**Hand-over after the visit to a maker of 48-port network switches**

They need a 10-gigabit SFP+ optical transceiver to join buildings up to 10 km apart over a pair of single-mode fibres (10GBASE-LR). Technicians swap it from the aisle while the switch runs. Volume is 500,000 a year.

**It must fit**
- The SFF-8432 cage: shell 13.55 x 8.55 mm, within 0.15, and 47.5 mm from stop to rear. The cage clears it by about 0.2 mm all round. The last 10.4 mm is open underneath for the host's connector, 11.9 wide and 5.5 high.
- The cage's lock: a post 2.65 wide, 2.6 long and 0.65 high, its face 2.5 to 2.7 mm behind the stop.
- The SFF-8431 connector: card edge 9.2 x 1.0 mm, 2.25 above the underside, ending 3.2 inside the rear.
- Duplex LC plugs to IEC 61754-20, 6.25 mm apart.
- Neighbours at 14.25 mm pitch. At rest, the part outside the cage may reach 10 mm forward of the stop, 2.5 mm above the shell and 2 mm below it.

**In use**
- It holds against a 90 N pull. It goes in with 18 N at most and comes out with 12.5 N.
- One finger releases it, without tools and with no more than 10 N. It must not release while a fibre is plugged in.
- Supply is 3.3 V, 1.5 W at most. The case runs at 0 to 70 °C, cooled only by the air that passes the cage.
- A full switch must still meet EN 55032 Class A.
- Mass is 25 g at most.

**Cost:** $15 at the factory gate, of which no more than $1.50 for all metalwork.

**Our means:** an optical assembly hall with surface-mount line, laser welding, ovens and test benches. Regular suppliers do plastics and rubber moulding, machining, pressing, light-metal and zinc casting, metal injection moulding, springs, plating, painting, printed circuits and optical components.

## Design

**Where the millimetres go**

The cage, the connector and the plugs fix most of the outside, so I begin with what is left over. Ten kilometres rules out an 850 nm laser on multimode fibre, which reaches a few hundred metres. I take a 1310 nm DFB laser. The standard's lowest launch power and receiver limit, -8.2 and -14.4 dBm, leave 6.2 dB. The fibre takes about 4 dB of that at 0.4 dB/km, and connectors get the rest. Laser and receiver come as sealed subassemblies with LC receptacles and flex leads, because aligning them is a trade of its own.

Across the nose I have 14.25 mm per module. Two 4.69 mm ports at 6.25 pitch span 10.94. Port walls of 0.73 before draft, play of 0.1 and handle arms of 0.65 on each side bring it to 13.9, which leaves 0.35 between neighbours. The handle's pivot goes under the ports. In front of their mouths, at 8.4 mm, a hub of 2.3 mm diameter would end at 10.7 and break the 10 mm limit.

For the shell I compare machined aluminium with die-cast zinc. Two minutes of milling at $40 an hour is $1.33, nearly the whole metalwork allowance, before a latch or handle exists. Hot-chamber zinc gives the ports, the latch channel and the board ledges in one shot. Its penalty is mass: a solid block of the shell's size weighs 5.5 cm³ x 6.6 = 36 g. So the shell is a tub with side walls of about 0.73 mm and a 0.7 mm floor under the board, closed by a cover whose roof is 0.75 mm.

The cover needs holding at both ends. A front screw would stand between the optics, whose 4.2 mm flanges leave 2.05 mm. An M1.6 boss with 0.6 mm walls needs 2.8. So the front hooks instead: two toes slide under horns of the body, and one M1.6 x 3 screw holds the rear. The screw sits in the 2 mm bridge over the host's connector, with about five turns of thread.

**Locking at 90 N, letting go with a finger**

The post must stand out 0.65 mm, carry 90 N and disappear on command. A steel leaf fixed in the nose could carry the load. At 4.4 x 0.3 mm, with the force 0.475 mm off its middle, it sees 43 N·mm / 0.066 mm³ = 650 MPa. But its free end lies behind the post, so the handle would need another slide to reach and lift it. A rocker needs none: press its front down and its rear goes up.

I put the rocker's pivot 3.4 mm in front of the stop and 0.5 mm below the underside. With the cage's tab bearing at the post's mid-height, 0.33 mm below, the load is above the pivot, so a pull turns the post outward. The beam is weakest at the post's front face, where it is 4.4 x 0.98 mm. Bending is 90 x 0.92 / 0.71 = 117 MPa and tension adds 21, so 137 MPa against a yield of about 220 for cast zinc. The load leaves through round heels into the closed end of a channel in the body. The wall there is 0.8 mm thick and overhangs the latch's cavity by 0.8 on each side. About 29 N lands on each overhang, over the channel's height of 1.5: 29 x 0.4 / (1.5 x 0.8² / 6) = 73 MPa.

A bail with a cam drives the rocker. The post is 6.05 mm behind the pivot, so 7.2° lifts it 0.76 mm, to 0.11 inside the underside. The cam is round for the first 61° of swing and then has a flat that presses the tip down. That dwell is the interlock. With a plug fitted, the crossbar lands on it at about 50°, before the cam acts. The bail stops at 90° on square heels, and then serves as the pull handle.

The crossbar is 2.5 x 1.0 mm, less a 0.1 mm relief. I allow a 30 N tug, since people do pull hard. Spread over the 12.6 mm between the arms, it gives 30 x 12.6 / 8 = 47 N·mm, or 140 MPa. The bail is cast zinc too, and turns on two bought hardened pins, 1 x 3 mm, whose knurls bite into it. Two domes inside the arms bite 0.04 mm into dimples in the nose and keep it shut.

The rocker's spring stands upright between the optics' barrels, where there is height to spare. It has 0.2 mm stainless wire, 1.4 mm outside and 11 active coils, so about 0.74 N/mm. It gives 0.7 N at rest and 1.6 N at full lift, and stays 1.2 mm clear of solid.

**Light, heat and leakage**

Each plug pushes its optic rearward. I don't want that push in the soldered flex, so a retainer drops in from above. Its fork goes behind both flanges and bears on two ribs of the tub, while loops in the flexes give way. The same wedge squeezes a conductive silicone ring in front of each flange by 19%, which closes the bulkhead round the barrels.

The cover's lips lap the side seams inside. Six small ribs a side, 0.03 mm tight, touch the walls every 4.6 mm, less than a sixth of the 30 mm wave at 10 GHz. Between shell and cage I put a collar of 0.05 mm spring steel with 16 fingers. Each stands out 0.37 mm over a free length of 2.3. Pressed flat it reaches about 1,000 MPa; strip of 0.1 mm would reach 2,000 and stay bent. In the cage a finger gives about 0.15 N, 2.4 N for all, which hardly touches the insertion allowance.

The module draws about 1.0 W, of which 0.7 W is in one chip that combines laser driver and limiting amplifier. A 4 x 4 mm pad of 3 W/mK, squeezed from 1.5 to 1.15 mm, has 24 K/W, so the chip runs 17 K above the cover. An identical pad takes the laser's 0.1 W to the floor.

**Making and building it**

Body, cover, bail, latch and retainer are all hot-chamber zinc, nickel plated over copper. That sets walls of 0.6 mm or more, draft on most cores, and no undercuts outside the slides' directions. The ports get only 0.25° of draft, so that plugs don't rock. The collar comes from a progressive die, the spring from a coiler, the rings from a transfer mould, and pads and label from steel-rule dies. The board is six-layer FR4.

The optics are soldered to the board and the rings slipped over their barrels. The laser's pad goes into the tub. The card tucks under the rear bridge and the optics drop into their saddles, followed by the retainer. The cover, with the chip's pad in it, slides its toes in at 3° of tilt and is pressed down and screwed. With the module on its back, the spring goes in, then the latch, tilted 9° so that its tail passes over the spring. The collar springs on from the rear, traps the latch and is laser-welded at its lap. Bail, pins and label finish it.

**Against the brief**

- **Shell:** met. It is 13.55 x 8.55 x 47.5 mm, and 13.65 wide over the two nibs that locate the collar. The collar's fingers stand further out until the cage presses them in.
- **Lock post:** met as drawn. Its size is as given; its face is at 2.5 mm on clicking in and 2.65 under pull, because the latch floats by 0.15. That leaves 0 and 0.05 mm to the limits, so the casting tolerances have to be worked out.
- **Card edge, connector room and LC ports:** met as drawn, but for the room's length, which the draft leaves 0.02 mm short; its front wall must move forward.
- **Room outside the cage:** met. It reaches 8.5 mm forward, 2.05 above and 1.4 below, and is 13.9 wide.
- **90 N pull:** strength met by calculation at room temperature, 137 MPa against 220 with the load at the post's mid-height. Not shown with the module lifted in the cage, where the tab bears nearer the post's tip and perhaps below the pivot. At the tip it is 90 x 1.24 / 0.71 + 21 = 178 MPa, about where zinc yields at 70 °C, and a pull turns the post inward. The latch needs a stronger metal and a lower pivot, then tests hot and lifted.
- **Insertion and withdrawal force:** to be tested; the host's connector takes most of it.
- **Release force:** to be tested. I estimate 4 to 7 N, nearly all from the detent.
- **No release with a fibre in:** met on paper with 11° in hand; to be tested with different plugs.
- **Power:** met at an estimated 1.0 W of the 1.5 allowed, at 3.3 V.
- **0 to 70 °C case, 10 km reach and EN 55032:** to be tested.
- **Swapping in a running switch:** not shown; the card edge's staggered contacts and an inrush limit aren't in the model yet.
- **Mass:** met at an estimated 20 g of the 25 allowed, about 17 of it zinc.
- **Cost:** not costed. Casting, the single screw, the rocker without a slide and the combined chip serve it. Quotes at 500,000 a year must show the $15, and the $1.50 for metalwork.

Some thin margins stay open. The detent depends on 0.04 mm of bite between plated castings and may wear, so its tolerance and life need working out before release. The collar's fingers have little in reserve if someone presses them flat; their strip must be specified in a temper that yields well above 1,000 MPa. The screw's tip ends 0.05 mm above the connector's room, so its length may only vary downward.

design.py (build123d, millimetres) builds the pieces and their assembly, and ends with product, the parts list, where each made piece names the folder of its shop programs. Its other words: bodies: what moves as one, the first standing still; joins: how the copies of a body hold; joints: a tree, each at 0 in the pose drawn; holds_by: the pair that keeps a setting, or hand, or load; flexible: thin and springy; stops: copies that meet at the end of a range; followers: pushed along until they touch; springs: their two ends; order: each copy with the way it comes from, and how far; show: about six seconds of the product at work; stands: false if it is held, hung or bolted down; mounted: what a wall, door or bench holds; part_of: the larger machine; yearly: how many are made in a year; spec: the ratings, loads, sizes and flows of such a product; turn: leaves its place by turning; tools: tool points with their payload.

FILE: design.py
"""SFP+ optical transceiver, 10 Gb/s, 1310 nm, duplex LC.

Pieces are built with x from the cage stop to the rear, z from the underside to the label, and the transmitter at +y.
"""
from math import cos, dist, radians, sin, sqrt, tan

from build123d import *


# Shell: SFF-8432
WIDTH, HEIGHT, LENGTH = 13.55, 8.55, 47.5
TUNNEL_X, TUNNEL_W, TUNNEL_Z = 37.1, 11.9, 5.5  # room for the host's connector
SEAM, EDGE = 7.5, 0.35
SLOPE_X, SLOPE_Z, LEAD_L, LEAD = 40, 1.6, 2, 0.2  # lead-in under the rear and on its sides
DRAFT, ROOT_R, GAP, PLAY, RUN = 0.6, 0.4, 0.05, 0.1, 0.15
TUB_W, FLOOR, WALL, CEILING, BRIDGE_X = 12.1, 0.7, 0.8, 7.8, 41.3
HORN_X, TOE_X, LUG_X, TOE_Z, TOE_H = 7.7, 7, 8.5, 6.4, 0.8
COVER_SLIDE, COVER_TILT, CRUSH, CHEEK_Y = 0.8, 3, 0.03, 5.4
LIP_T, SEAM_LIPS = 0.7, ((12, 0.8), (18, 2))  # where each lip of the cover begins, and its depth
CONTACT_X, CONTACT_PITCH, CONTACTS, CONTACT_R = 12.7, 4.6, 6, 0.3  # a sixth of a wave apart at 10 GHz
SCREW_X, SCREW_D, SCREW_L, SCREW_PITCH, HEAD_D, HEAD_H = 43.5, 1.6, 3, 0.35, 3, 1  # ISO 7046
HEAD_RIM, SCREW_HOLE = HEAD_H - (HEAD_D - SCREW_D) / 2, 1.8
LABEL_X, LABEL_L, LABEL_W, LABEL_R, LABEL_T, RECESS = 24.6, 30.6, 11.2, 2, 0.08, 0.1

# Nose
NOSE_W, NOSE_BOTTOM, NOSE_TOP, STEP_X, BLOCK_X = 13.9, -1.4, 8.75, -2.5, -4.9
MOUTH_X, NOTCH_Z = -8.4, 2.95

# Ports: IEC 61754-20, LC duplex
PORT, PORT_PITCH, AXIS_Z = 4.69, 6.25, 4.9
PORTS = (PORT_PITCH / 2, -PORT_PITCH / 2)
KEY_W, EAR_W, LIP_GAP, PORT_DRAFT = 3.4, 4.6, 2.4, 0.25  # more draft would let the plugs rock
EAR_Z, LIP_Z, LIP_TOP, LIP_X = 8, 8.75, 9.4, -6.5
LIP_EDGE = 0.2  # chamfer under the bail's inside corners
CATCH_X, EAR_END = -3.7, -1.4
PORT_END, STUB_X = CATCH_X + 8.7, CATCH_X + 9.9
FERRULE_D, BARREL_D, SLEEVE_L = 1.25, 2.92, 4

# Collar
STRIP, BEND_R, NECK_X, SEAM_GAP = 0.05, 0.5, 6.05, 0.2
SLIT_X, ROOT_X, CREST_X, TIP_X, RISE, FALL = 4.3, 4, 2, 1.2, 11, 20
TOP_PITCH, TOP_FINGER, SIDE_PITCH, SIDE_FINGER = 2.1, 1.65, 2.5, 2.15
NIB_X, NIB_L, NIB_H = 5.1, 0.5, 1.3
COLLAR_END = NECK_X - PLAY
TONGUE_X, TONGUE_W, RELIEF_X, RELIEF, LAP, WELD_ROOM = 0.2, 4.2, 4.5, 0.5, 0.7, 0.3

# Bail
PIVOT_X, PIVOT_Z, PIN_D, PIN_L, HUB_R, SWING = -7.1, 0.5, 1, 3, 1.15, 90
FRONT_X, ARM_X, ARM_T, KNEE_Z = -8.5, -5, 0.65, 6.5
BAR_FRONT, BAR_REAR, BAR_Z, BAIL_TOP, BAIL_R = -6.2, CATCH_X, LIP_TOP + PLAY, 10.5, 0.7
KNURL_D, KNURL_L, PIN_BORE = 1.08, 1.5, PIN_D + GAP  # a pin's knurl bites into the bail, its plain end turns in a lug
ARM_Y = NOSE_W / 2 - ARM_T
FLANK_Y, LUG_Y = ARM_Y - PLAY, (3.7, 5.05)
CAM_R, CAM_TOP, DWELL = 0.45, 2.4, 61  # the post stays out for DWELL degrees, further than a fitted plug lets the bail go
NUB_X, NUB_Z, NUB_R, NUB_BITE = -7.8, 7.3, 1.2, 0.04  # the detent
SILL_X, SILL_Z = PIVOT_X + CAM_R + PLAY, PIVOT_Z + HUB_R
FIELD_L, FIELD_W, FIELD_DEPTH, ARROW_L, ARROW_W, DOT_R = 2, 12.2, 0.1, 1.3, 3, 0.5

# Latch; its post and the cavity round it: SFF-8432
POST_X, POST_L, POST_W, POST_H, CAVITY_W = 2.5 + RUN, 2.6, 2.65, 0.65, 6.3  # the latch can float RUN forward
WINDOW_X, WINDOW_W = (POST_X - 0.3, POST_X + POST_L + RUN), POST_W + 0.4  # in the collar
ROCK_X, ROCK_Z, HEEL_R, WING_TOP = -3.4, -0.5, 0.3, 0.6  # the pivot lies below the cage's tab, so a pull holds the post out
ROCK, LATCH_TILT = 7.4, 9  # in use, and the other way as it is put in
TIP_W, TIP_Z, TIP_FRONT, TIP_R = 7.2, -0.6, -8.2, 0.25
BEAM_W, BEAM_Z, BEAM_TOP, TAIL_TOP, CAVITY_X, POCKET_X, POCKET_Z = 4.4, 0.1, 1.5, 0.75, -2.3, -1.6, 1.92
SPRING_X, SPRING_D, SPRING_WIRE, SPRING_L, SPRING_FREE, SPRING_COILS = 6.1, 1.4, 0.2, 5, 6, 11

# Optics and what holds them
BULKHEAD_X, FLANGE_X, FORK_X, RIB_X, HEADER_X = 7.6, 9.2, 10, 10.9, 16
FLANGE_D, WAIST_D, FOCUS_D, TOSA_D, ROSA_D, CAN_X = 4.2, 3, 4.2, 5.6, 5.3, 12.5
GASKET_T, FLEX_T, FLEX_W, FLEX_R, LOOP_Z, FLEX_END = 2, 0.1, 4.8, 0.6, 6.8, 19.5

# Board; its card edge: SFF-8431
CARD_X, CARD_W, CARD_Z, BOARD_T = LENGTH - 3.2, 9.2, 2.25, 1
BOARD_TOP = CARD_Z + BOARD_T
BOARD_X, BOARD_W, LEDGE_W, KEY_X, KEY_R, STAY_X = 17.5, 11.7, 10.6, 31, 0.7, 22
CHIP_X, CHIP, CHIP_H, PAD_T, PAD_R, SQUEEZE = 28, 4, 0.9, 1.5, 0.5, 0.35
BAY_Z, PAD_SEAT, TRACK_ROOM = 1.4, 0.5, 0.25
LASER_PAD = ((CAN_X + HEADER_X) / 2, PORTS[0], AXIS_Z - TOSA_D / 2 + SQUEEZE - PAD_T)
CHIP_PAD = (CHIP_X, 0, BOARD_TOP + CHIP_H - SQUEEZE)


def span(u0, u1, v0, v1, mode=Mode.ADD):
    """A rectangle of the open sketch, from edge to edge."""
    with Locations(((u0 + u1) / 2, (v0 + v1) / 2)):
        Rectangle(abs(u1 - u0), abs(v1 - v0), mode=mode)


def strip(u0, u1, width, mode=Mode.ADD):
    """The same, centred on the sketch's first axis."""
    span(u0, u1, -width / 2, width / 2, mode)


def edges_at(builder, z):
    return builder.edges().filter_by(Plane.XY).filter_by_position(Axis.Z, z - 0.01, z + 0.01)


def arm_outline(grow=0):
    """A bail arm from the side, or with grow the recess that it lies in."""
    bottom, rear = NOSE_BOTTOM if grow else PIVOT_Z - HUB_R, ARM_X + grow
    with BuildSketch() as outline:
        with BuildLine():
            Polyline((FRONT_X, KNEE_Z), (FRONT_X, bottom), (rear, bottom), (rear, KNEE_Z))
            TangentArc((rear, KNEE_Z), (BAR_REAR + grow, BAIL_TOP), tangent=(0, 1))
            Line((BAR_REAR + grow, BAIL_TOP), (BAR_FRONT, BAIL_TOP))
            TangentArc((FRONT_X, KNEE_Z), (BAR_FRONT, BAIL_TOP), tangent=(0, 1))
        make_face()
        if grow:
            span(FRONT_X, rear, KNEE_Z, BAIL_TOP)
    return outline.sketch


def arm_recesses():
    """Room in the nose for the bail's arms and inside corners."""
    with BuildPart() as recesses:
        with BuildSketch(Plane.XZ):
            add(arm_outline(RUN))
        extrude(amount=NOSE_W, both=True)
        with BuildSketch(Plane.YZ) as flanks:
            span(-FLANK_Y, FLANK_Y, NOSE_BOTTOM, LIP_TOP)
            chamfer(flanks.vertices().group_by(Axis.Y)[-1], LIP_EDGE)
            span(-FLANK_Y, FLANK_Y, LIP_TOP, BAIL_TOP)
        extrude(amount=FRONT_X, mode=Mode.SUBTRACT)
    return recesses.part


def rear_lead_in():
    """Two wedges that narrow the rear of body and cover."""
    with BuildPart() as wedges:
        with BuildSketch():
            Polygon((LENGTH - LEAD_L, WIDTH / 2), (LENGTH, WIDTH / 2 - LEAD), (LENGTH, WIDTH / 2), align=None)
            mirror(about=Plane.XZ)
        extrude(amount=HEIGHT)
    return wedges.part


def front_cores():
    """The two ports with their latch slots, and the channel for the latch's wings."""
    with BuildPart() as cores:
        with BuildSketch(Plane.YZ.offset(PORT_END)):
            with Locations([(y, AXIS_Z) for y in PORTS]):
                RectangleRounded(PORT, PORT, 0.3)
        extrude(amount=FRONT_X - PORT_END, taper=-PORT_DRAFT)
        fillet(cores.edges().group_by(Axis.X)[-1], 0.1)
        with BuildSketch(Plane.YZ.offset(CATCH_X)):
            for y in PORTS:
                for width, z0, z1 in (KEY_W, AXIS_Z, EAR_Z), (EAR_W, EAR_Z, LIP_Z), (LIP_GAP, LIP_Z, BAIL_TOP):
                    span(y - width / 2, y + width / 2, z0, z1)
        extrude(amount=FRONT_X - CATCH_X, taper=-PORT_DRAFT)
        with BuildSketch(Plane.XZ):
            with Locations((ROCK_X + HEEL_R, ROCK_Z - HEEL_R)):  # the spring keeps the heels on the floor
                RectangleRounded(ROCK_X - FRONT_X, WING_TOP + PLAY - ROCK_Z + HEEL_R, HEEL_R, align=(Align.MAX, Align.MIN))
        extrude(amount=LUG_Y[0], both=True)
    return cores.part


def lower_cores():
    """The latch's cavity, the pocket that its tail rises into, the spring's bore and the connector's tunnel"""
    with BuildPart() as cores:
        with BuildSketch(Plane.XY.offset(SILL_Z + RUN)):
            strip(BLOCK_X, 0, BEAM_W + 2 * RUN)
            strip(CAVITY_X, 0, CAVITY_W)
        extrude(amount=NOSE_BOTTOM - SILL_Z - RUN, taper=-DRAFT)
        with BuildSketch(Plane.XY.offset(POCKET_Z)):
            strip(POCKET_X, WINDOW_X[1], BEAM_W + 2 * RUN)
            strip(0, SPRING_X, SPRING_D + 2 * RUN)
        extrude(amount=NOSE_BOTTOM - POCKET_Z, taper=-DRAFT)
        with BuildSketch(Plane.XY.offset(TAIL_TOP + SPRING_L)):
            with Locations((SPRING_X, 0)):
                Circle(SPRING_D / 2 + GAP)
        extrude(amount=-SPRING_L - TAIL_TOP, taper=-2.5)
        with BuildSketch(Plane.XY.offset(TUNNEL_Z)):
            strip(TUNNEL_X + GAP, LENGTH + 1, TUNNEL_W)
        extrude(amount=-TUNNEL_Z, taper=-DRAFT)
    return cores.part


def hook_notches():
    """The blind notches in the side walls; the cover's toes slide freely under the horns over them."""
    with BuildPart() as notches:
        with BuildSketch(Plane.XZ.offset(TUB_W / 2 - GAP)) as notch:
            span(TOE_X - PLAY, HORN_X, TOE_Z - PLAY, TOE_Z + TOE_H + GAP)
            span(HORN_X, LUG_X + COVER_SLIDE + PLAY, TOE_Z - PLAY, HEIGHT)
            fillet(notch.vertices().filter_by(lambda v: v.Y < SEAM and v.X != HORN_X), 0.3)
        extrude(amount=1)
        mirror(about=Plane.XZ)
    return notches.part


def nubs():
    """Two domes inside the bail's arms, which click into dimples of the nose"""
    with BuildPart() as balls:
        with Locations([(NUB_X, side * (FLANK_Y - NUB_BITE + NUB_R), NUB_Z) for side in (1, -1)]):
            Sphere(NUB_R)
        Box(LENGTH, 2 * ARM_Y, LENGTH, mode=Mode.INTERSECT)
    return balls.part


def body_casting():
    with BuildPart() as body:
        # Shell, with a horn at each front corner
        with BuildSketch(Plane.XZ):
            Polygon((NECK_X, 0), (SLOPE_X, 0), (LENGTH - 0.1, SLOPE_Z), (LENGTH, SEAM), (HORN_X, SEAM), (HORN_X, HEIGHT), (NECK_X, HEIGHT), align=None)
        extrude(amount=WIDTH / 2, both=True)
        chamfer(body.edges().filter_by(lambda e: abs(e.center().Y) > 1 and not SLOPE_Z < e.center().Z < HEIGHT - GAP), EDGE)
        # Neck under the collar, with a nib on each side; its reliefs under the fingers and the lap's weld
        with BuildSketch(Plane.YZ):
            with Locations((0, HEIGHT / 2)):
                RectangleRounded(WIDTH - 2 * (STRIP + RELIEF), HEIGHT - 2 * (STRIP + RELIEF), BEND_R)
        extrude(amount=RELIEF_X)
        with BuildSketch(Plane.YZ.offset(RELIEF_X)):
            with Locations((0, HEIGHT / 2)):
                RectangleRounded(WIDTH - 2 * STRIP, HEIGHT - 2 * STRIP, BEND_R)
        extrude(amount=NECK_X - RELIEF_X)
        with BuildSketch(Plane.XY.offset(HEIGHT)):
            strip(RELIEF_X, NECK_X, 2 * (LAP + PLAY))
        extrude(amount=-2 * STRIP - WELD_ROOM, mode=Mode.SUBTRACT)
        with BuildSketch(Plane.XZ):
            with Locations((NIB_X, HEIGHT / 2)):
                SlotOverall(NIB_H - 2 * PLAY, NIB_L - 2 * GAP, rotation=90)
        extrude(amount=WIDTH / 2 + GAP, both=True)
        # Nose
        with BuildSketch(Plane.XZ) as nose:
            with BuildLine():
                Polyline((MOUTH_X + 0.8, EAR_Z), (MOUTH_X, EAR_Z), (MOUTH_X, NOTCH_Z), (SILL_X, NOTCH_Z), (SILL_X, SILL_Z),
                         (BLOCK_X, SILL_Z), (BLOCK_X, NOSE_BOTTOM), (0, NOSE_BOTTOM), (0, NOSE_TOP), (STEP_X, NOSE_TOP),
                         (STEP_X, BAIL_TOP), (BAR_REAR, BAIL_TOP), (BAR_REAR, LIP_TOP), (LIP_X, LIP_TOP), (LIP_X, LIP_Z))
                TangentArc((MOUTH_X + 0.8, EAR_Z), (LIP_X, LIP_Z), tangent=(1, 0.15))
            make_face()
            fillet(nose.vertices().group_by(Axis.X)[0].sort_by(Axis.Y)[-1], 0.4)
            fillet(nose.vertices().sort_by_distance((LIP_X, LIP_TOP, 0))[0], 0.4)
        extrude(amount=NOSE_W / 2, both=True)
        fillet(body.edges().filter_by(Axis.X).group_by(Axis.Z)[-1], BAIL_R)
        with BuildSketch(Plane.XY.offset(NOSE_TOP)):
            strip(BAR_REAR, STEP_X, PORT_PITCH)
        extrude(amount=BAIL_TOP - NOSE_TOP, mode=Mode.SUBTRACT)
        add(arm_recesses(), mode=Mode.SUBTRACT)
        with BuildSketch(Plane.XZ.offset(LUG_Y[0]), Plane.XZ.offset(-LUG_Y[1])):
            with Locations((PIVOT_X, PIVOT_Z)):
                Circle(HUB_R)
            span(PIVOT_X, BLOCK_X, PIVOT_Z - HUB_R, SILL_Z)
        extrude(amount=LUG_Y[1] - LUG_Y[0])
        # Windows over the ports
        for z, end, width in (EAR_Z, EAR_END, EAR_W), (AXIS_Z, PORT_END - GAP, KEY_W):
            with BuildSketch(Plane.XY.offset(z)):
                for y in PORTS:
                    span(CATCH_X, end, y - width / 2, y + width / 2)
            extrude(amount=BAIL_TOP - z, taper=-DRAFT, mode=Mode.SUBTRACT)
        # Tub, with cheeks behind the notches, ribs behind the retainer, a seat for the laser's pad, and ledges and wedging keys for the board
        with BuildSketch(Plane.XY.offset(SEAM)):
            strip(NECK_X, HORN_X, TUB_W)
        extrude(amount=HEIGHT - SEAM, mode=Mode.SUBTRACT)
        with BuildSketch(Plane.XY.offset(SEAM)):
            strip(BULKHEAD_X - GAP, TUNNEL_X + 1, TUB_W)
            for side in 1, -1:
                for x0, x1 in (NECK_X, FORK_X - RUN), (RIB_X, RIB_X + WALL):
                    span(x0, x1, side * CHEEK_Y, side * TUB_W, Mode.SUBTRACT)
        extrude(amount=CARD_Z - SEAM, taper=DRAFT, mode=Mode.SUBTRACT)
        with BuildSketch(Plane.XY.offset(SEAM)):
            strip(TUNNEL_X, BRIDGE_X, TUB_W)
        extrude(amount=TUNNEL_Z - SEAM, taper=DRAFT, mode=Mode.SUBTRACT)
        with BuildSketch(Plane.XY.offset(CARD_Z)):
            strip(BULKHEAD_X + PLAY, BOARD_X + 1, LEDGE_W)
        extrude(amount=BAY_Z - CARD_Z, taper=2, mode=Mode.SUBTRACT)
        with BuildSketch(Plane.XY.offset(CARD_Z)):
            strip(BOARD_X, TUNNEL_X - WALL, LEDGE_W)
        extrude(amount=FLOOR - CARD_Z, taper=2, mode=Mode.SUBTRACT)
        fillet(edges_at(body, FLOOR).filter_by(Axis.Y), ROOT_R)
        fillet(edges_at(body, BAY_Z).filter_by(Axis.Y).filter_by_position(Axis.X, BULKHEAD_X, FLANGE_X), ROOT_R)
        with BuildSketch(Plane.XY.offset(CARD_Z)):
            strip(TUNNEL_X - WALL - 1, TUNNEL_X + 1, CARD_W)
        extrude(amount=-TRACK_ROOM, mode=Mode.SUBTRACT)
        with BuildSketch(Plane(LASER_PAD)):
            RectangleRounded(CHIP + PLAY, CHIP + PLAY, PAD_R)
        extrude(amount=PAD_T, taper=-2, mode=Mode.SUBTRACT)
        with BuildSketch(Plane.XY.offset(CARD_Z)):
            with Locations((KEY_X, TUB_W / 2 - PLAY), (KEY_X, PLAY - TUB_W / 2)):
                Circle(KEY_R + CRUSH)
        extrude(amount=BOARD_T + 0.5, taper=5)
        # Bulkhead and cheeks rise to the cover; saddles for the barrels
        with BuildSketch(Plane.XY.offset(SEAM)):
            strip(NECK_X, HORN_X, TUB_W)
            strip(NECK_X, FORK_X - RUN, TUB_W - 2 * GAP)
            strip(BULKHEAD_X - GAP, FORK_X, 2 * CHEEK_Y, Mode.SUBTRACT)
        extrude(amount=CEILING - SEAM)
        with BuildSketch(Plane.YZ.offset(PORT_END - PLAY)):
            with Locations([(y, AXIS_Z) for y in PORTS]):
                Circle((BARREL_D + PLAY) / 2)
                Trapezoid(BARREL_D + PLAY, HEIGHT - AXIS_Z, 90 + 2 * DRAFT, align=(Align.CENTER, Align.MIN))
        extrude(amount=FLANGE_X - PORT_END, mode=Mode.SUBTRACT)
        add([front_cores(), lower_cores(), hook_notches(), rear_lead_in()], mode=Mode.SUBTRACT)
        add(Pos(GAP, 0, 0) * nubs(), mode=Mode.SUBTRACT)  # dimples, set back so that they draw the bail to its stop
    return body.part


def make_body():
    with BuildPart() as body:
        add(body_casting())
        with Locations((SCREW_X, 0, SEAM)):
            CounterSinkHole(SCREW_D / 2, SCREW_HOLE / 2, SEAM - TUNNEL_Z, 90)
        with Locations(Plane.XZ * Pos(PIVOT_X, PIVOT_Z)):
            Cylinder(PIN_BORE / 2, NOSE_W, mode=Mode.SUBTRACT)
    return body.part

def make_cover():
    inner = TUB_W - 2 * PLAY
    with BuildPart() as cover:
        with BuildSketch(Plane.XY.offset(SEAM)):
            strip(NECK_X + PLAY, LENGTH, WIDTH)
        extrude(amount=HEIGHT - SEAM)
        chamfer(cover.edges().group_by(Axis.Z)[-1].sort_by(Axis.X)[1:], EDGE)
        with BuildSketch(Plane.XY.offset(SEAM)):
            strip(NECK_X, BRIDGE_X, TUB_W)
        extrude(amount=CEILING - SEAM, mode=Mode.SUBTRACT)
        add(rear_lead_in(), mode=Mode.SUBTRACT)
        with BuildSketch(Plane.XZ):  # lets the cover tilt on the bulkhead
            Polygon((NECK_X, CEILING), (BULKHEAD_X - 0.3, CEILING), (NECK_X, CEILING + PLAY), align=None)
        extrude(amount=TUB_W / 2, both=True, mode=Mode.SUBTRACT)
        # Corners that clear the horns, and a toe under each
        with BuildSketch(Plane.XY.offset(SEAM)):
            for side in 1, -1:
                span(NECK_X, HORN_X + PLAY, side * inner / 2, side * WIDTH)
        extrude(amount=HEIGHT - SEAM, mode=Mode.SUBTRACT)
        with BuildSketch(Plane.XZ.offset(TUB_W / 2), Plane.XZ.offset(-WIDTH / 2)) as toe:
            span(TOE_X, LUG_X, TOE_Z, TOE_Z + TOE_H)
            span(HORN_X + PLAY, LUG_X, TOE_Z, CEILING)
            fillet(toe.vertices().filter_by(lambda v: v.Y < SEAM), 0.3)
        extrude(amount=(WIDTH - TUB_W) / 2)
        # Lips inside the seam stiffen the cover; their ribs wedge between the walls and close the shield
        for start, depth in SEAM_LIPS:
            with BuildSketch(Plane.XY.offset(CEILING)):
                for side in 1, -1:
                    span(start, TUNNEL_X - WALL, side * (inner / 2 - LIP_T), side * inner / 2)
            extrude(amount=-depth, taper=1.5)
        with BuildSketch(Plane.XY.offset(SEAM)) as ribs:
            with Locations([(CONTACT_X + k * CONTACT_PITCH, side * (TUB_W / 2 + CRUSH - CONTACT_R)) for k in range(CONTACTS) for side in (1, -1)]):
                Circle(CONTACT_R)
        extrude(amount=-0.45, taper=8)
        extrude(ribs.sketch, CEILING - SEAM)
        # Four posts over the board, the rear two with pips that clamp it; a shield rib; a seat for the pad
        with BuildSketch(Plane.XY.offset(CEILING)):
            for side in 1, -1:
                for x in STAY_X, TUNNEL_X - 1:
                    span(x - 1, x + 1, side * (inner / 2 - 0.9), side * inner / 2)
        extrude(amount=BOARD_TOP + PLAY - CEILING, taper=1.5)
        with BuildSketch(Plane.XY.offset(BOARD_TOP + PLAY)):
            with Locations([(TUNNEL_X - 1, side * (inner - 0.9) / 2) for side in (1, -1)]):
                Circle(0.25)
        extrude(amount=-PLAY - CRUSH, taper=45)
        with BuildSketch(Plane.XY.offset(CEILING)):
            strip(TUNNEL_X - 1, TUNNEL_X, inner - 1)
        extrude(amount=BOARD_TOP + TRACK_ROOM - CEILING, taper=1.5)
        with BuildSketch(Plane.XY.offset(CEILING)):
            with Locations((CHIP_X, 0)):
                RectangleRounded(CHIP + 1.6, CHIP + 1.6, 1.2)
        extrude(amount=CHIP_PAD[2] + PAD_T - PAD_SEAT - CEILING, taper=2)
        fillet(edges_at(cover, CEILING).filter_by(lambda e: abs(e.center().Y) < CHEEK_Y and SEAM_LIPS[0][0] + 1 < e.center().X < TUNNEL_X - GAP), ROOT_R)
        with BuildSketch(Plane(CHIP_PAD).offset(PAD_T)):
            RectangleRounded(CHIP + PLAY, CHIP + PLAY, PAD_R)
        extrude(amount=-PAD_SEAT, taper=-2, mode=Mode.SUBTRACT)
        # Label recess and screw seat
        with BuildSketch(Plane.XY.offset(HEIGHT)):
            with Locations((LABEL_X, 0)):
                RectangleRounded(LABEL_L + 0.2, LABEL_W + 0.2, LABEL_R + 0.1)
        extrude(amount=-RECESS, mode=Mode.SUBTRACT)
        with Locations((SCREW_X, 0, HEIGHT - HEAD_RIM + PLAY)):
            CounterSinkHole(SCREW_HOLE / 2, HEAD_D / 2 + PLAY, HEIGHT - SEAM, 90)
    return cover.part


def bail_casting():
    rear = PIVOT_X + CAM_R
    with BuildPart() as bail:
        # Arms and crossbar
        with BuildSketch(Plane.XZ) as arm:
            add(arm_outline())
            fillet(arm.vertices().group_by(Axis.Y)[0].sort_by(Axis.X)[-1], 1)
        extrude(amount=NOSE_W / 2, both=True)
        with BuildSketch(Plane.XZ):
            span(BAR_FRONT, BAR_REAR, BAR_Z, BAIL_TOP)
        extrude(amount=ARM_Y, both=True)
        with BuildSketch(Plane.YZ):
            RectangleRounded(NOSE_W, 2 * BAIL_TOP, BAIL_R)
            RectangleRounded(2 * ARM_Y, 2 * BAR_Z, 0.3, mode=Mode.SUBTRACT)
        extrude(amount=FRONT_X, mode=Mode.INTERSECT)
        with BuildSketch(Plane.XY.offset(EAR_Z)):
            strip(FRONT_X, BAR_FRONT, 2 * ARM_Y)
        extrude(amount=BAIL_TOP - EAR_Z, mode=Mode.SUBTRACT)
        add(nubs())
        # Lower bar, with the cam in its middle: round for the dwell, then a flat that presses the latch's tip down
        with BuildSketch(Plane.XZ):
            span(FRONT_X, rear, SILL_Z + PLAY, CAM_TOP)
        extrude(amount=ARM_Y, both=True)
        with BuildSketch(Plane.XZ):
            x, z = PIVOT_X - CAM_R * sin(radians(DWELL)), PIVOT_Z - CAM_R * cos(radians(DWELL))
            with BuildLine():
                Polyline((rear, PIVOT_Z), (rear, CAM_TOP), (FRONT_X, CAM_TOP), (FRONT_X, z + (x - FRONT_X) * tan(radians(DWELL))), (x, z))
                ThreePointArc((x, z), (PIVOT_X, PIVOT_Z - CAM_R), (rear, PIVOT_Z))
            make_face()
        extrude(amount=TIP_W / 2, both=True)
        # Ears, whose square heels meet the nose at the end of the swing
        with BuildSketch(Plane.XZ.offset(LUG_Y[1] + PLAY), Plane.XZ.offset(-ARM_Y)):
            span(FRONT_X, rear, PIVOT_Z - HUB_R, CAM_TOP)
            span(PIVOT_X, PIVOT_X + HUB_R, PIVOT_Z - HUB_R, PIVOT_Z)
            with Locations((PIVOT_X, PIVOT_Z)):
                Circle(HUB_R)
        extrude(amount=ARM_Y - LUG_Y[1] - PLAY)
        # Cast relief on the crossbar: an arrow out, an arrow in and a pip
        with BuildSketch(Plane(((BAR_FRONT + BAR_REAR) / 2, 0, BAIL_TOP))):
            Rectangle(FIELD_L, FIELD_W)
            with PolarLocations(PORTS[0], 2, 90):
                Polygon((ARROW_W / 2, -ARROW_L / 2), (0, ARROW_L / 2), (-ARROW_W / 2, -ARROW_L / 2), align=None, mode=Mode.SUBTRACT)
        extrude(amount=-FIELD_DEPTH, mode=Mode.SUBTRACT)
        with Locations(((BAR_FRONT + BAR_REAR) / 2, 0, BAIL_TOP + FIELD_DEPTH - DOT_R)):
            Sphere(DOT_R, rotation=(90, 0, 0))
    return bail.part


def make_bail():
    with BuildPart() as bail:
        add(bail_casting())
        for side in 1, -1:
            with Locations(Plane((PIVOT_X, side * NOSE_W / 2, PIVOT_Z), z_dir=(0, side, 0))):
                CounterSinkHole(PIN_D / 2, PIN_D / 2 + 0.2, NOSE_W / 2 - LUG_Y[1], 90)
    return bail.part


def make_latch():
    """A rocker: the bail's cam presses its tip down, which lifts the post. All but its tip is"""
    seat, end = PIVOT_Z - CAM_R, POST_X + POST_L
    reach = dist((PIVOT_X, PIVOT_Z), (ROCK_X, ROCK_Z)) - CAM_R - RUN
    with BuildPart() as latch:
        # Tip and wings; their round heels are the pivot, and take the pull
        with BuildSketch(Plane.XZ) as wing:
            with BuildLine():
                Polyline((ROCK_X + HEEL_R, ROCK_Z), (ROCK_X + PLAY, WING_TOP), (ROCK_X - PLAY, WING_TOP), (SILL_X, seat), (TIP_FRONT, seat),
                         (TIP_FRONT, TIP_Z), (SILL_X, TIP_Z), (BLOCK_X, TIP_Z + GAP), (ROCK_X, ROCK_Z - HEEL_R))
                RadiusArc((ROCK_X + HEEL_R, ROCK_Z), (ROCK_X, ROCK_Z - HEEL_R), HEEL_R)
            make_face()
            fillet(wing.vertices().group_by(Axis.X)[0], TIP_R)
        extrude(amount=TIP_W / 2, both=True)
        # Beam; its front is an arc about the pivot, which runs clear of the cam and ends the latch's float
        with BuildSketch(Plane.XZ):
            foot, brow = ((ROCK_X - sqrt(reach ** 2 - (z - ROCK_Z) ** 2), z) for z in (seat, PIVOT_Z + 0.5))
            with BuildLine():
                Polyline(brow, (ROCK_X, BEAM_TOP), (POCKET_X + 1, BEAM_TOP), (end, TAIL_TOP), (end, BEAM_Z), (CAVITY_X, BEAM_Z), (ROCK_X + HEEL_R, ROCK_Z), foot)
                RadiusArc(foot, brow, reach)
            make_face()
        extrude(amount=BEAM_W / 2, both=True)
        with BuildSketch(Plane.XY.offset(BEAM_Z)):
            SlotCenterPoint((end, 0), (SPRING_X, 0), SPRING_D)
        extrude(amount=TAIL_TOP - BEAM_Z)
        # Post with its ramp, and a pip for the spring
        with BuildSketch(Plane.XY.offset(-POST_H)):
            Polygon((POST_X, -POST_W / 2), (POST_X + 0.8, -POST_W / 2), (end, -0.4), (end, 0.4), (POST_X + 0.8, POST_W / 2), (POST_X, POST_W / 2), align=None)
        extrude(amount=POST_H + BEAM_Z)
        with BuildSketch(Plane.XZ):
            Polygon((POST_X + 1, -POST_H), (end, -POST_H), (end, 0), align=None)
        extrude(amount=POST_W, both=True, mode=Mode.SUBTRACT)
        with BuildSketch(Plane((SPRING_X, 0, TAIL_TOP))):
            Circle(SPRING_D / 2 - SPRING_WIRE - 2 * PLAY)
        extrude(amount=0.3, taper=15)
    return latch.part


def finger_places():
    """For each of the collar's faces: its turn about x from the top, its distance from the middle, its fingers' places and width."""
    top = [(k - 2.5) * TOP_PITCH for k in range(6)]
    side = [-SIDE_PITCH, 0, SIDE_PITCH]
    return [(0, HEIGHT / 2, top, TOP_FINGER), (90, WIDTH / 2, side, SIDE_FINGER), (270, WIDTH / 2, side, SIDE_FINGER),
            (180, HEIGHT / 2, top[:2] + top[4:], TOP_FINGER)]  # the underside's


def make_collar():
    """Built about the middle of the neck."""
    crest, seam, top = (ROOT_X - CREST_X) * tan(radians(RISE)), SEAM_GAP / 2, HEIGHT / 2
    with BuildSketch(Plane.XZ) as finger:
        with BuildLine():
            FilletPolyline((SLIT_X, 0), (ROOT_X, 0), (CREST_X, crest), (TIP_X, crest - (CREST_X - TIP_X) * tan(radians(FALL))), radius=BEND_R + STRIP / 2)
            offset(amount=STRIP / 2, kind=Kind.INTERSECTION)
        make_face()
    with BuildPart() as collar:
        with BuildSketch(Plane.YZ.offset(SLIT_X)):
            RectangleRounded(WIDTH, HEIGHT, BEND_R + STRIP)
            RectangleRounded(WIDTH - 2 * STRIP, HEIGHT - 2 * STRIP, BEND_R, mode=Mode.SUBTRACT)
            span(-seam, seam, 0, HEIGHT, Mode.SUBTRACT)
            # One end laps under the other
            Polygon((seam, top), (-seam, top - STRIP), (-LAP, top - STRIP), (-LAP, top - 2 * STRIP), (-seam, top - 2 * STRIP), (seam, top - STRIP), align=None)
        extrude(amount=COLLAR_END - SLIT_X)
        for turn, far, places, width in finger_places():
            blade = extrude(finger.sketch, width / 2, both=True, mode=Mode.PRIVATE)
            with Locations([Rot(turn, 0, 0) * Pos(0, y, far - STRIP / 2) for y in places]):
                add(blade)
            # Round ends of the slits
            with Locations([Rot(turn, 0, 0) * Pos(SLIT_X, (a + b) / 2, far) for a, b in zip(places, places[1:]) if a != -b]):
                Cylinder((places[1] - places[0] - width) / 2, 4 * STRIP, mode=Mode.SUBTRACT)
        # Tongue under the latch, with a window for the post
        with BuildSketch(Plane.XY.offset(-HEIGHT / 2)):
            strip(TONGUE_X, SLIT_X, TONGUE_W)
        extrude(amount=STRIP)
        with BuildSketch(Plane.XY.offset(-HEIGHT / 2)):
            with Locations((WINDOW_X[0], 0)):
                RectangleRounded(WINDOW_X[1] - WINDOW_X[0], WINDOW_W, 0.2, align=(Align.MIN, Align.CENTER))
        extrude(amount=STRIP, mode=Mode.SUBTRACT)
        with BuildSketch(Plane.XZ):
            with Locations((NIB_X, 0)):
                SlotOverall(NIB_H, NIB_L, rotation=90)
        extrude(amount=WIDTH, both=True, mode=Mode.SUBTRACT)
    return collar.part


def make_retainer():
    """Two tongues shut the saddles and carry the collar; a fork wedges the flanges onto the gaskets and takes the plugs' push"""
    inner, lead_z = TUB_W - 2 * PLAY, AXIS_Z - 1.5
    with BuildPart() as retainer:
        with BuildSketch(Plane.XY.offset(CEILING)):
            strip(BULKHEAD_X, RIB_X, 2 * (CHEEK_Y - PLAY))
            for y in PORTS:
                span(PORT_END + GAP, RIB_X, y - BARREL_D / 2, y + BARREL_D / 2)
        extrude(amount=AXIS_Z + FLANGE_D / 2 + PLAY - CEILING)
        with BuildSketch(Plane.XY.offset(CEILING)):
            strip(FORK_X - 0.03, RIB_X, inner)
        extrude(amount=lead_z - 1 - CEILING, taper=DRAFT)
        with BuildSketch(Plane.XZ):
            Polygon((FORK_X, lead_z), (FORK_X, lead_z - 1), (FORK_X + 0.55, lead_z - 1), align=None)
        extrude(amount=inner, both=True, mode=Mode.SUBTRACT)
        with BuildSketch(Plane.YZ.offset(PORT_END + GAP)):
            with Locations([(y, CEILING) for y in PORTS]):
                Trapezoid(BARREL_D + PLAY, CEILING - AXIS_Z - 0.7, 90 - 2 * DRAFT, rotation=180, align=(Align.CENTER, Align.MIN))
        extrude(amount=BULKHEAD_X - PORT_END - 2 * GAP)
        with BuildSketch(Plane.XY.offset(CEILING)):
            for y in PORTS:
                span(PORT_END + GAP, NECK_X - GAP, y - (BARREL_D + PLAY) / 2, y + (BARREL_D + PLAY) / 2)
        extrude(amount=HEIGHT - STRIP - CEILING, taper=2)
        with BuildSketch(Plane.YZ.offset(PORT_END)):
            with Locations([(y, AXIS_Z) for y in PORTS]):
                Circle((BARREL_D + PLAY) / 2)
        extrude(amount=FLANGE_X - PORT_END, mode=Mode.SUBTRACT)
        with BuildSketch(Plane.YZ.offset(FLANGE_X)):
            with Locations([(y, AXIS_Z) for y in PORTS]):
                Circle(WAIST_D / 2 + PLAY)
                Rectangle(WAIST_D + 2 * PLAY, AXIS_Z, align=(Align.CENTER, Align.MAX))
        extrude(amount=RIB_X - FLANGE_X, mode=Mode.SUBTRACT)
    return retainer.part


def make_gasket():
    """A ring of conductive silicone between bulkhead and flange, squeezed by 19% and drawn unsqueezed"""
    with BuildPart() as gasket:
        with BuildSketch():
            Circle(FLANGE_D / 2)
            Circle(BARREL_D / 2, mode=Mode.SUBTRACT)
        extrude(amount=GASKET_T)
    return gasket.part


def make_optic(can_d):
    """A sealed optical subassembly with an LC receptacle, about the x axis; a typical outline, not one maker's"""
    tip = STUB_X - SLEEVE_L
    steps = [(tip, FLANGE_X, BARREL_D), (FLANGE_X, FORK_X, FLANGE_D), (FORK_X, RIB_X + RUN, WAIST_D), (RIB_X + RUN, CAN_X, FOCUS_D), (CAN_X, HEADER_X, can_d)]
    with BuildPart() as optic:
        with BuildSketch():
            for x0, x1, d in steps:
                span(x0, x1, 0, d / 2)
            span(tip, STUB_X, 0, FERRULE_D / 2, Mode.SUBTRACT)
        revolve(axis=Axis.X)
        chamfer(optic.edges().filter_by(GeomType.CIRCLE).group_by(Axis.X)[0], 0.25)
    return optic.part


def make_flex():
    """The flex lead that an optic is sold with; its loop lets the optic seat without pulling at the solder"""
    front, leg = HEADER_X + FLEX_T / 2, HEADER_X + 2 * FLEX_R + 1.5 * FLEX_T
    radius, low = FLEX_R + FLEX_T / 2, BOARD_TOP + FLEX_T / 2
    with BuildPart() as flex:
        with BuildSketch(Plane.XZ):
            with BuildLine():
                Line((front, AXIS_Z - 1.5), (front, LOOP_Z - radius))
                TangentArc((front, LOOP_Z - radius), (leg, LOOP_Z - radius), tangent=(0, 1))
                FilletPolyline((leg, LOOP_Z - radius), (leg, low), (FLEX_END, low), radius=radius)
                offset(amount=FLEX_T / 2)
            make_face()
        extrude(amount=FLEX_W / 2, both=True)
    return flex.part


def board_outline():
    with BuildSketch() as outline:
        strip(BOARD_X, TUNNEL_X - PLAY, BOARD_W)
        strip(BOARD_X, CARD_X, CARD_W)
        fillet(outline.vertices().filter_by(lambda v: BOARD_X < v.X < CARD_X and abs(v.Y) < BOARD_W / 2 - GAP), 0.5)
        chamfer(outline.vertices().group_by(Axis.X)[-1], 0.3)
        with Locations((KEY_X, TUB_W / 2 - PLAY), (KEY_X, PLAY - TUB_W / 2)):
            Circle(KEY_R, mode=Mode.SUBTRACT)
    return outline.sketch


def make_board():
    """Its rear end is the card edge, to SFF-8431"""
    with BuildPart() as board:
        extrude(board_outline(), BOARD_T)
        chamfer(board.edges().filter_by(Axis.Y).group_by(Axis.X)[-1], 0.29)
    return board.part


def make_chip():
    with BuildPart() as chip:
        Box(CHIP, CHIP, CHIP_H, align=(Align.CENTER, Align.CENTER, Align.MIN))
    return chip.part


def make_pad():
    """Gap filler, squeezed by 23% and drawn unsqueezed"""
    with BuildPart() as pad:
        with BuildSketch():
            RectangleRounded(CHIP, CHIP, PAD_R)
        extrude(amount=PAD_T)
    return pad.part


def make_label():
    with BuildPart() as label:
        with BuildSketch():
            RectangleRounded(LABEL_L, LABEL_W, LABEL_R)
        extrude(amount=LABEL_T)
    return label.part


def make_spring():
    with BuildPart() as spring:
        with BuildSketch():
            Circle(SPRING_D / 2)
            Circle(SPRING_D / 2 - SPRING_WIRE, mode=Mode.SUBTRACT)
        extrude(amount=SPRING_L)
    return spring.part


def make_pin():
    with BuildPart() as pin:
        Cylinder(PIN_D / 2, PIN_L, align=(Align.CENTER, Align.CENTER, Align.MIN))
        chamfer(pin.edges().filter_by(GeomType.CIRCLE), 0.1)
        with BuildSketch(Plane.XY.offset(0.2)):
            with PolarLocations(KNURL_D / 2 - 0.1, 10):
                RegularPolygon(0.1, 3)
        extrude(amount=KNURL_L)
    return pin.part


def make_screw():
    """Bought to a length of +0 -0.3, so that its tip stays out of the connector's room."""
    with BuildPart() as screw:
        with BuildSketch(Plane.XZ):
            Polygon((0, 0), (0, -SCREW_L), (SCREW_D / 2, -SCREW_L), (SCREW_D / 2, -HEAD_H), (HEAD_D / 2, -HEAD_RIM), (HEAD_D / 2, 0), align=None)
        revolve(axis=Axis.Z)
        with BuildSketch(Plane.XZ, Plane.YZ):
            Polygon((-0.85, 0), (-0.3, -0.8), (0.3, -0.8), (0.85, 0), align=None)
        extrude(amount=0.22, both=True, mode=Mode.SUBTRACT)
    return screw.part


POSE = Pos(0, 0, WIDTH / 2 + 0.4) * Rot(90, 90, 0)
ACROSS, UP, DOWN, AHEAD, BEHIND = [0, 0, -1], [1, 0, 0], [-1, 0, 0], [0, -1, 0], [0, 1, 0]


def at(x, y, z):
    return list((POSE * Pos(x, y, z)).position)


if __name__ == "__main__":
    pin, pad, flex, gasket = make_pin(), make_pad(), make_flex(), make_gasket()
    assembly = Compound(children=[
        POSE * make_body(),  # Body-1
        POSE * make_cover(),  # Cover-1
        POSE * Pos(SCREW_X, 0, HEIGHT) * Rot(0, 0, 15) * make_screw(),  # Screw-1
        POSE * Pos(LABEL_X, 0, HEIGHT - RECESS) * make_label(),  # Label-1
        POSE * Pos(0, 0, HEIGHT / 2) * make_collar(),  # EMI collar-1
        POSE * make_bail(),  # Bail-1
        *[POSE * Pos(PIVOT_X, side * NOSE_W / 2, PIVOT_Z) * Rot(side * 90, 0, 0) * pin for side in (1, -1)],  # Pivot pin
        POSE * make_latch(),  # Latch-1
        POSE * Pos(SPRING_X, 0, TAIL_TOP) * make_spring(),  # Latch spring-1
        POSE * make_retainer(),  # Optics retainer-1
        *[POSE * Pos(FLANGE_X - GASKET_T, y, AXIS_Z) * Rot(0, 90, 0) * gasket for y in PORTS],  # Port gasket
        POSE * Pos(0, PORTS[0], AXIS_Z) * make_optic(TOSA_D),  # TOSA-1
        POSE * Pos(0, PORTS[0], 0) * flex,  # TOSA flex-1
        POSE * Pos(0, PORTS[1], AXIS_Z) * make_optic(ROSA_D),  # ROSA-1
        POSE * Pos(0, PORTS[1], 0) * flex,  # ROSA flex-1
        POSE * Pos(0, 0, CARD_Z) * make_board(),  # Board-1
        POSE * Pos(CHIP_X, 0, BOARD_TOP) * make_chip(),  # Driver chip-1
        POSE * Pos(CHIP_PAD) * pad,  # Thermal pad-1
        POSE * Pos(LASER_PAD) * pad,  # Thermal pad-2
    ])

NICKEL = {"material": "zinc", "finish": "nickel"}  # the nickel lies on a copper strike
TOSA = "10G TOSA, 1310 nm DFB laser 0.1 W with monitor diode and isolator, LC receptacle and flex lead"
ROSA = "10G ROSA, PIN photodiode with preamplifier 3.3 V 0.1 W, LC receptacle and flex lead"

product = {
    "name": "10G LR SFP+ optical transceiver",
    "yearly": 500000,
    "part_of": "network switch",
    "stands": False,
    "mounted": ["Body-1"],

    "pieces": {
        "Body": {"folder": "body", **NICKEL},
        "Cover": {"folder": "cover", **NICKEL},
        "Bail": {"folder": "bail", **NICKEL},
        "Latch": {"folder": "latch", **NICKEL},
        "Optics retainer": {"folder": "retainer", **NICKEL},
        "EMI collar": {"folder": "collar", "material": "stainless spring steel 301", "finish": "stainless steel", "flexible": True},
        "Latch spring": {"folder": "spring", "material": "stainless steel 304", "finish": "stainless steel"},
        "Port gasket": {"folder": "gasket", "material": "silicone", "finish": "dark grey rubber"},  # conductive, filled with nickel-graphite
        "Thermal pad": {"folder": "pad", "material": "silicone", "finish": "#8fa8c8 rubber"},  # tacky and ceramic-filled, 3 W/mK
        "Label": {"folder": "label", "material": "PET", "finish": "#e6e8e2 plastic"},
        "Board": {"folder": "board", "material": "FR4", "finish": "green plastic"},
        "Screw": {"bought": "ISO 7046 countersunk screw M1.6 x 3, cross recess, A2, with locking patch", "material": "stainless steel 304", "finish": "stainless steel",
                  "threads": [{"male": True, "d": SCREW_D, "pitch": SCREW_PITCH, "from": [0, 0, -HEAD_H], "to": [0, 0, -SCREW_L]}]},
        "Pivot pin": {"bought": "half-knurled pin 1 x 3, hardened", "material": "stainless steel 420", "finish": "stainless steel"},
        "TOSA": {"bought": TOSA, "material": "stainless steel 304", "finish": "stainless steel", "grams": 1},
        "TOSA flex": {"bought": TOSA, "material": "polyimide", "finish": "#c8781e plastic", "grams": 0.02},
        "ROSA": {"bought": ROSA, "material": "stainless steel 304", "finish": "stainless steel", "grams": 0.9},
        "ROSA flex": {"bought": ROSA, "material": "polyimide", "finish": "#c8781e plastic", "grams": 0.02},
        "Driver chip": {"bought": "11.3 Gb/s laser driver and limiting amplifier chip, QFN-24 4 x 4, 3.3 V 0.7 W", "finish": "black plastic", "grams": 0.04},
    },
    "bodies": {"shell": ["Body-1"], "bail": ["Bail-1", "Pivot pin-1", "Pivot pin-2"], "latch": ["Latch-1"]},
    "joins": [
        ["Pivot pin-1", "Bail-1", "press"], ["Pivot pin-2", "Bail-1", "press"],
        ["EMI collar-1", "Body-1", "snap"],  # sprung over the neck and its nibs; the lap is then laser-welded
        ["Label-1", "Cover-1", "glue"],
        ["Driver chip-1", "Board-1", "solder"], ["TOSA flex-1", "Board-1", "solder"], ["ROSA flex-1", "Board-1", "solder"],
    ],
    "joints": [
        {"name": "bail", "type": "hinge", "on": "shell", "moves": "bail", "at": at(PIVOT_X, 0, PIVOT_Z), "axis": ACROSS, "range": [0, SWING],
         "holds_by": ["Bail-1", "Body-1"]},
        {"name": "latch", "type": "hinge", "on": "shell", "moves": "latch", "at": at(ROCK_X, 0, ROCK_Z), "axis": ACROSS, "range": [0, ROCK]},
    ],
    "stops": [{"joint": "bail", "at": 0, "between": ["Bail-1", "Body-1"]}, {"joint": "bail", "at": SWING, "between": ["Bail-1", "Body-1"]}],
    "followers": [{"joint": "latch", "between": ["Latch-1", "Bail-1"], "toward": -1}],
    "springs": [{"copy": "Latch spring-1", "from": ["latch", at(SPRING_X, 0, TAIL_TOP)], "to": ["shell", at(SPRING_X, 0, TAIL_TOP + SPRING_L)]}],
    "order": [
        {"group": "engine", "steps": [
            {"put": ["Board-1"]},
            {"put": ["Driver chip-1"], "from": UP, "travel": 5},
            {"put": ["TOSA-1", "TOSA flex-1"], "from": UP, "travel": 8},
            {"put": ["ROSA-1", "ROSA flex-1"], "from": UP, "travel": 8},
            {"put": ["Port gasket-1", "Port gasket-2"], "from": AHEAD, "travel": 8}]},
        {"put": ["Body-1"]},
        {"put": ["Thermal pad-2"], "from": UP, "travel": 12},
        {"put": ["@engine"], "turn": {"at": at(CARD_X, 0, CARD_Z + BOARD_T / 2), "axis": ACROSS, "angle": -12}, "path": [[1, -4, 0], [12, 0, 0]]},
        {"put": ["Optics retainer-1"], "from": UP, "travel": 10},
        {"group": "lid", "steps": [{"put": ["Cover-1"]}, {"put": ["Thermal pad-1"], "from": DOWN, "travel": 5}]},
        {"put": ["@lid"], "turn": {"at": at(HORN_X, 0, TOE_Z + TOE_H), "axis": ACROSS, "angle": COVER_TILT}, "path": [[0, COVER_SLIDE, 0], [10, 0, 0]]},
        {"put": ["Screw-1"], "from": UP, "travel": 6},
        {"put": ["Latch spring-1"], "from": DOWN, "travel": 8},  # with the module on its back
        {"put": ["Latch-1"], "turn": {"at": at(ROCK_X, 0, ROCK_Z), "axis": ACROSS, "angle": -LATCH_TILT}, "path": [[0, -16, 0]]},  # its tail passes over the spring
        {"put": ["EMI collar-1"], "path": [[-PLAY, 0, 0], [0, 48, 0]]},  # with its lap open, sprung over the shell and the post's ramp; it keeps the latch in while the bail is fitted
        {"put": ["Bail-1"], "from": AHEAD, "travel": 8},
        {"put": ["Pivot pin-1"], "from": [0, 0, 1], "travel": 5},
        {"put": ["Pivot pin-2"], "from": [0, 0, -1], "travel": 5},
        {"put": ["Label-1"], "from": UP, "travel": 5},
    ],
    "show": [{"move": {"bail": SWING}, "seconds": 2}, {"move": {"bail": 0}, "seconds": 1.5},
             {"move": {"bail": SWING}, "seconds": 1.5}, {"move": {"bail": 0}, "seconds": 1}],
    "spec": {
        "size": [LENGTH - FRONT_X, None, None], "grams": 20, "volts": 3.3, "watts": 1,
        "mates": [["Body-1", "SFP module"], ["Body-1", "LC adapter"]],
        "swap": {"pull": AHEAD, "grip": "Bail-1", "release": "bail", "tools": False},
        "work": [{"drive": "bail", "by": "finger", "out": "latch", "travel": 7}],
        "loads": [{"on": "Latch-1", "newtons": 90, "way": BEHIND, "at": at(POST_X, 0, -POST_H / 2)}],
    },
}
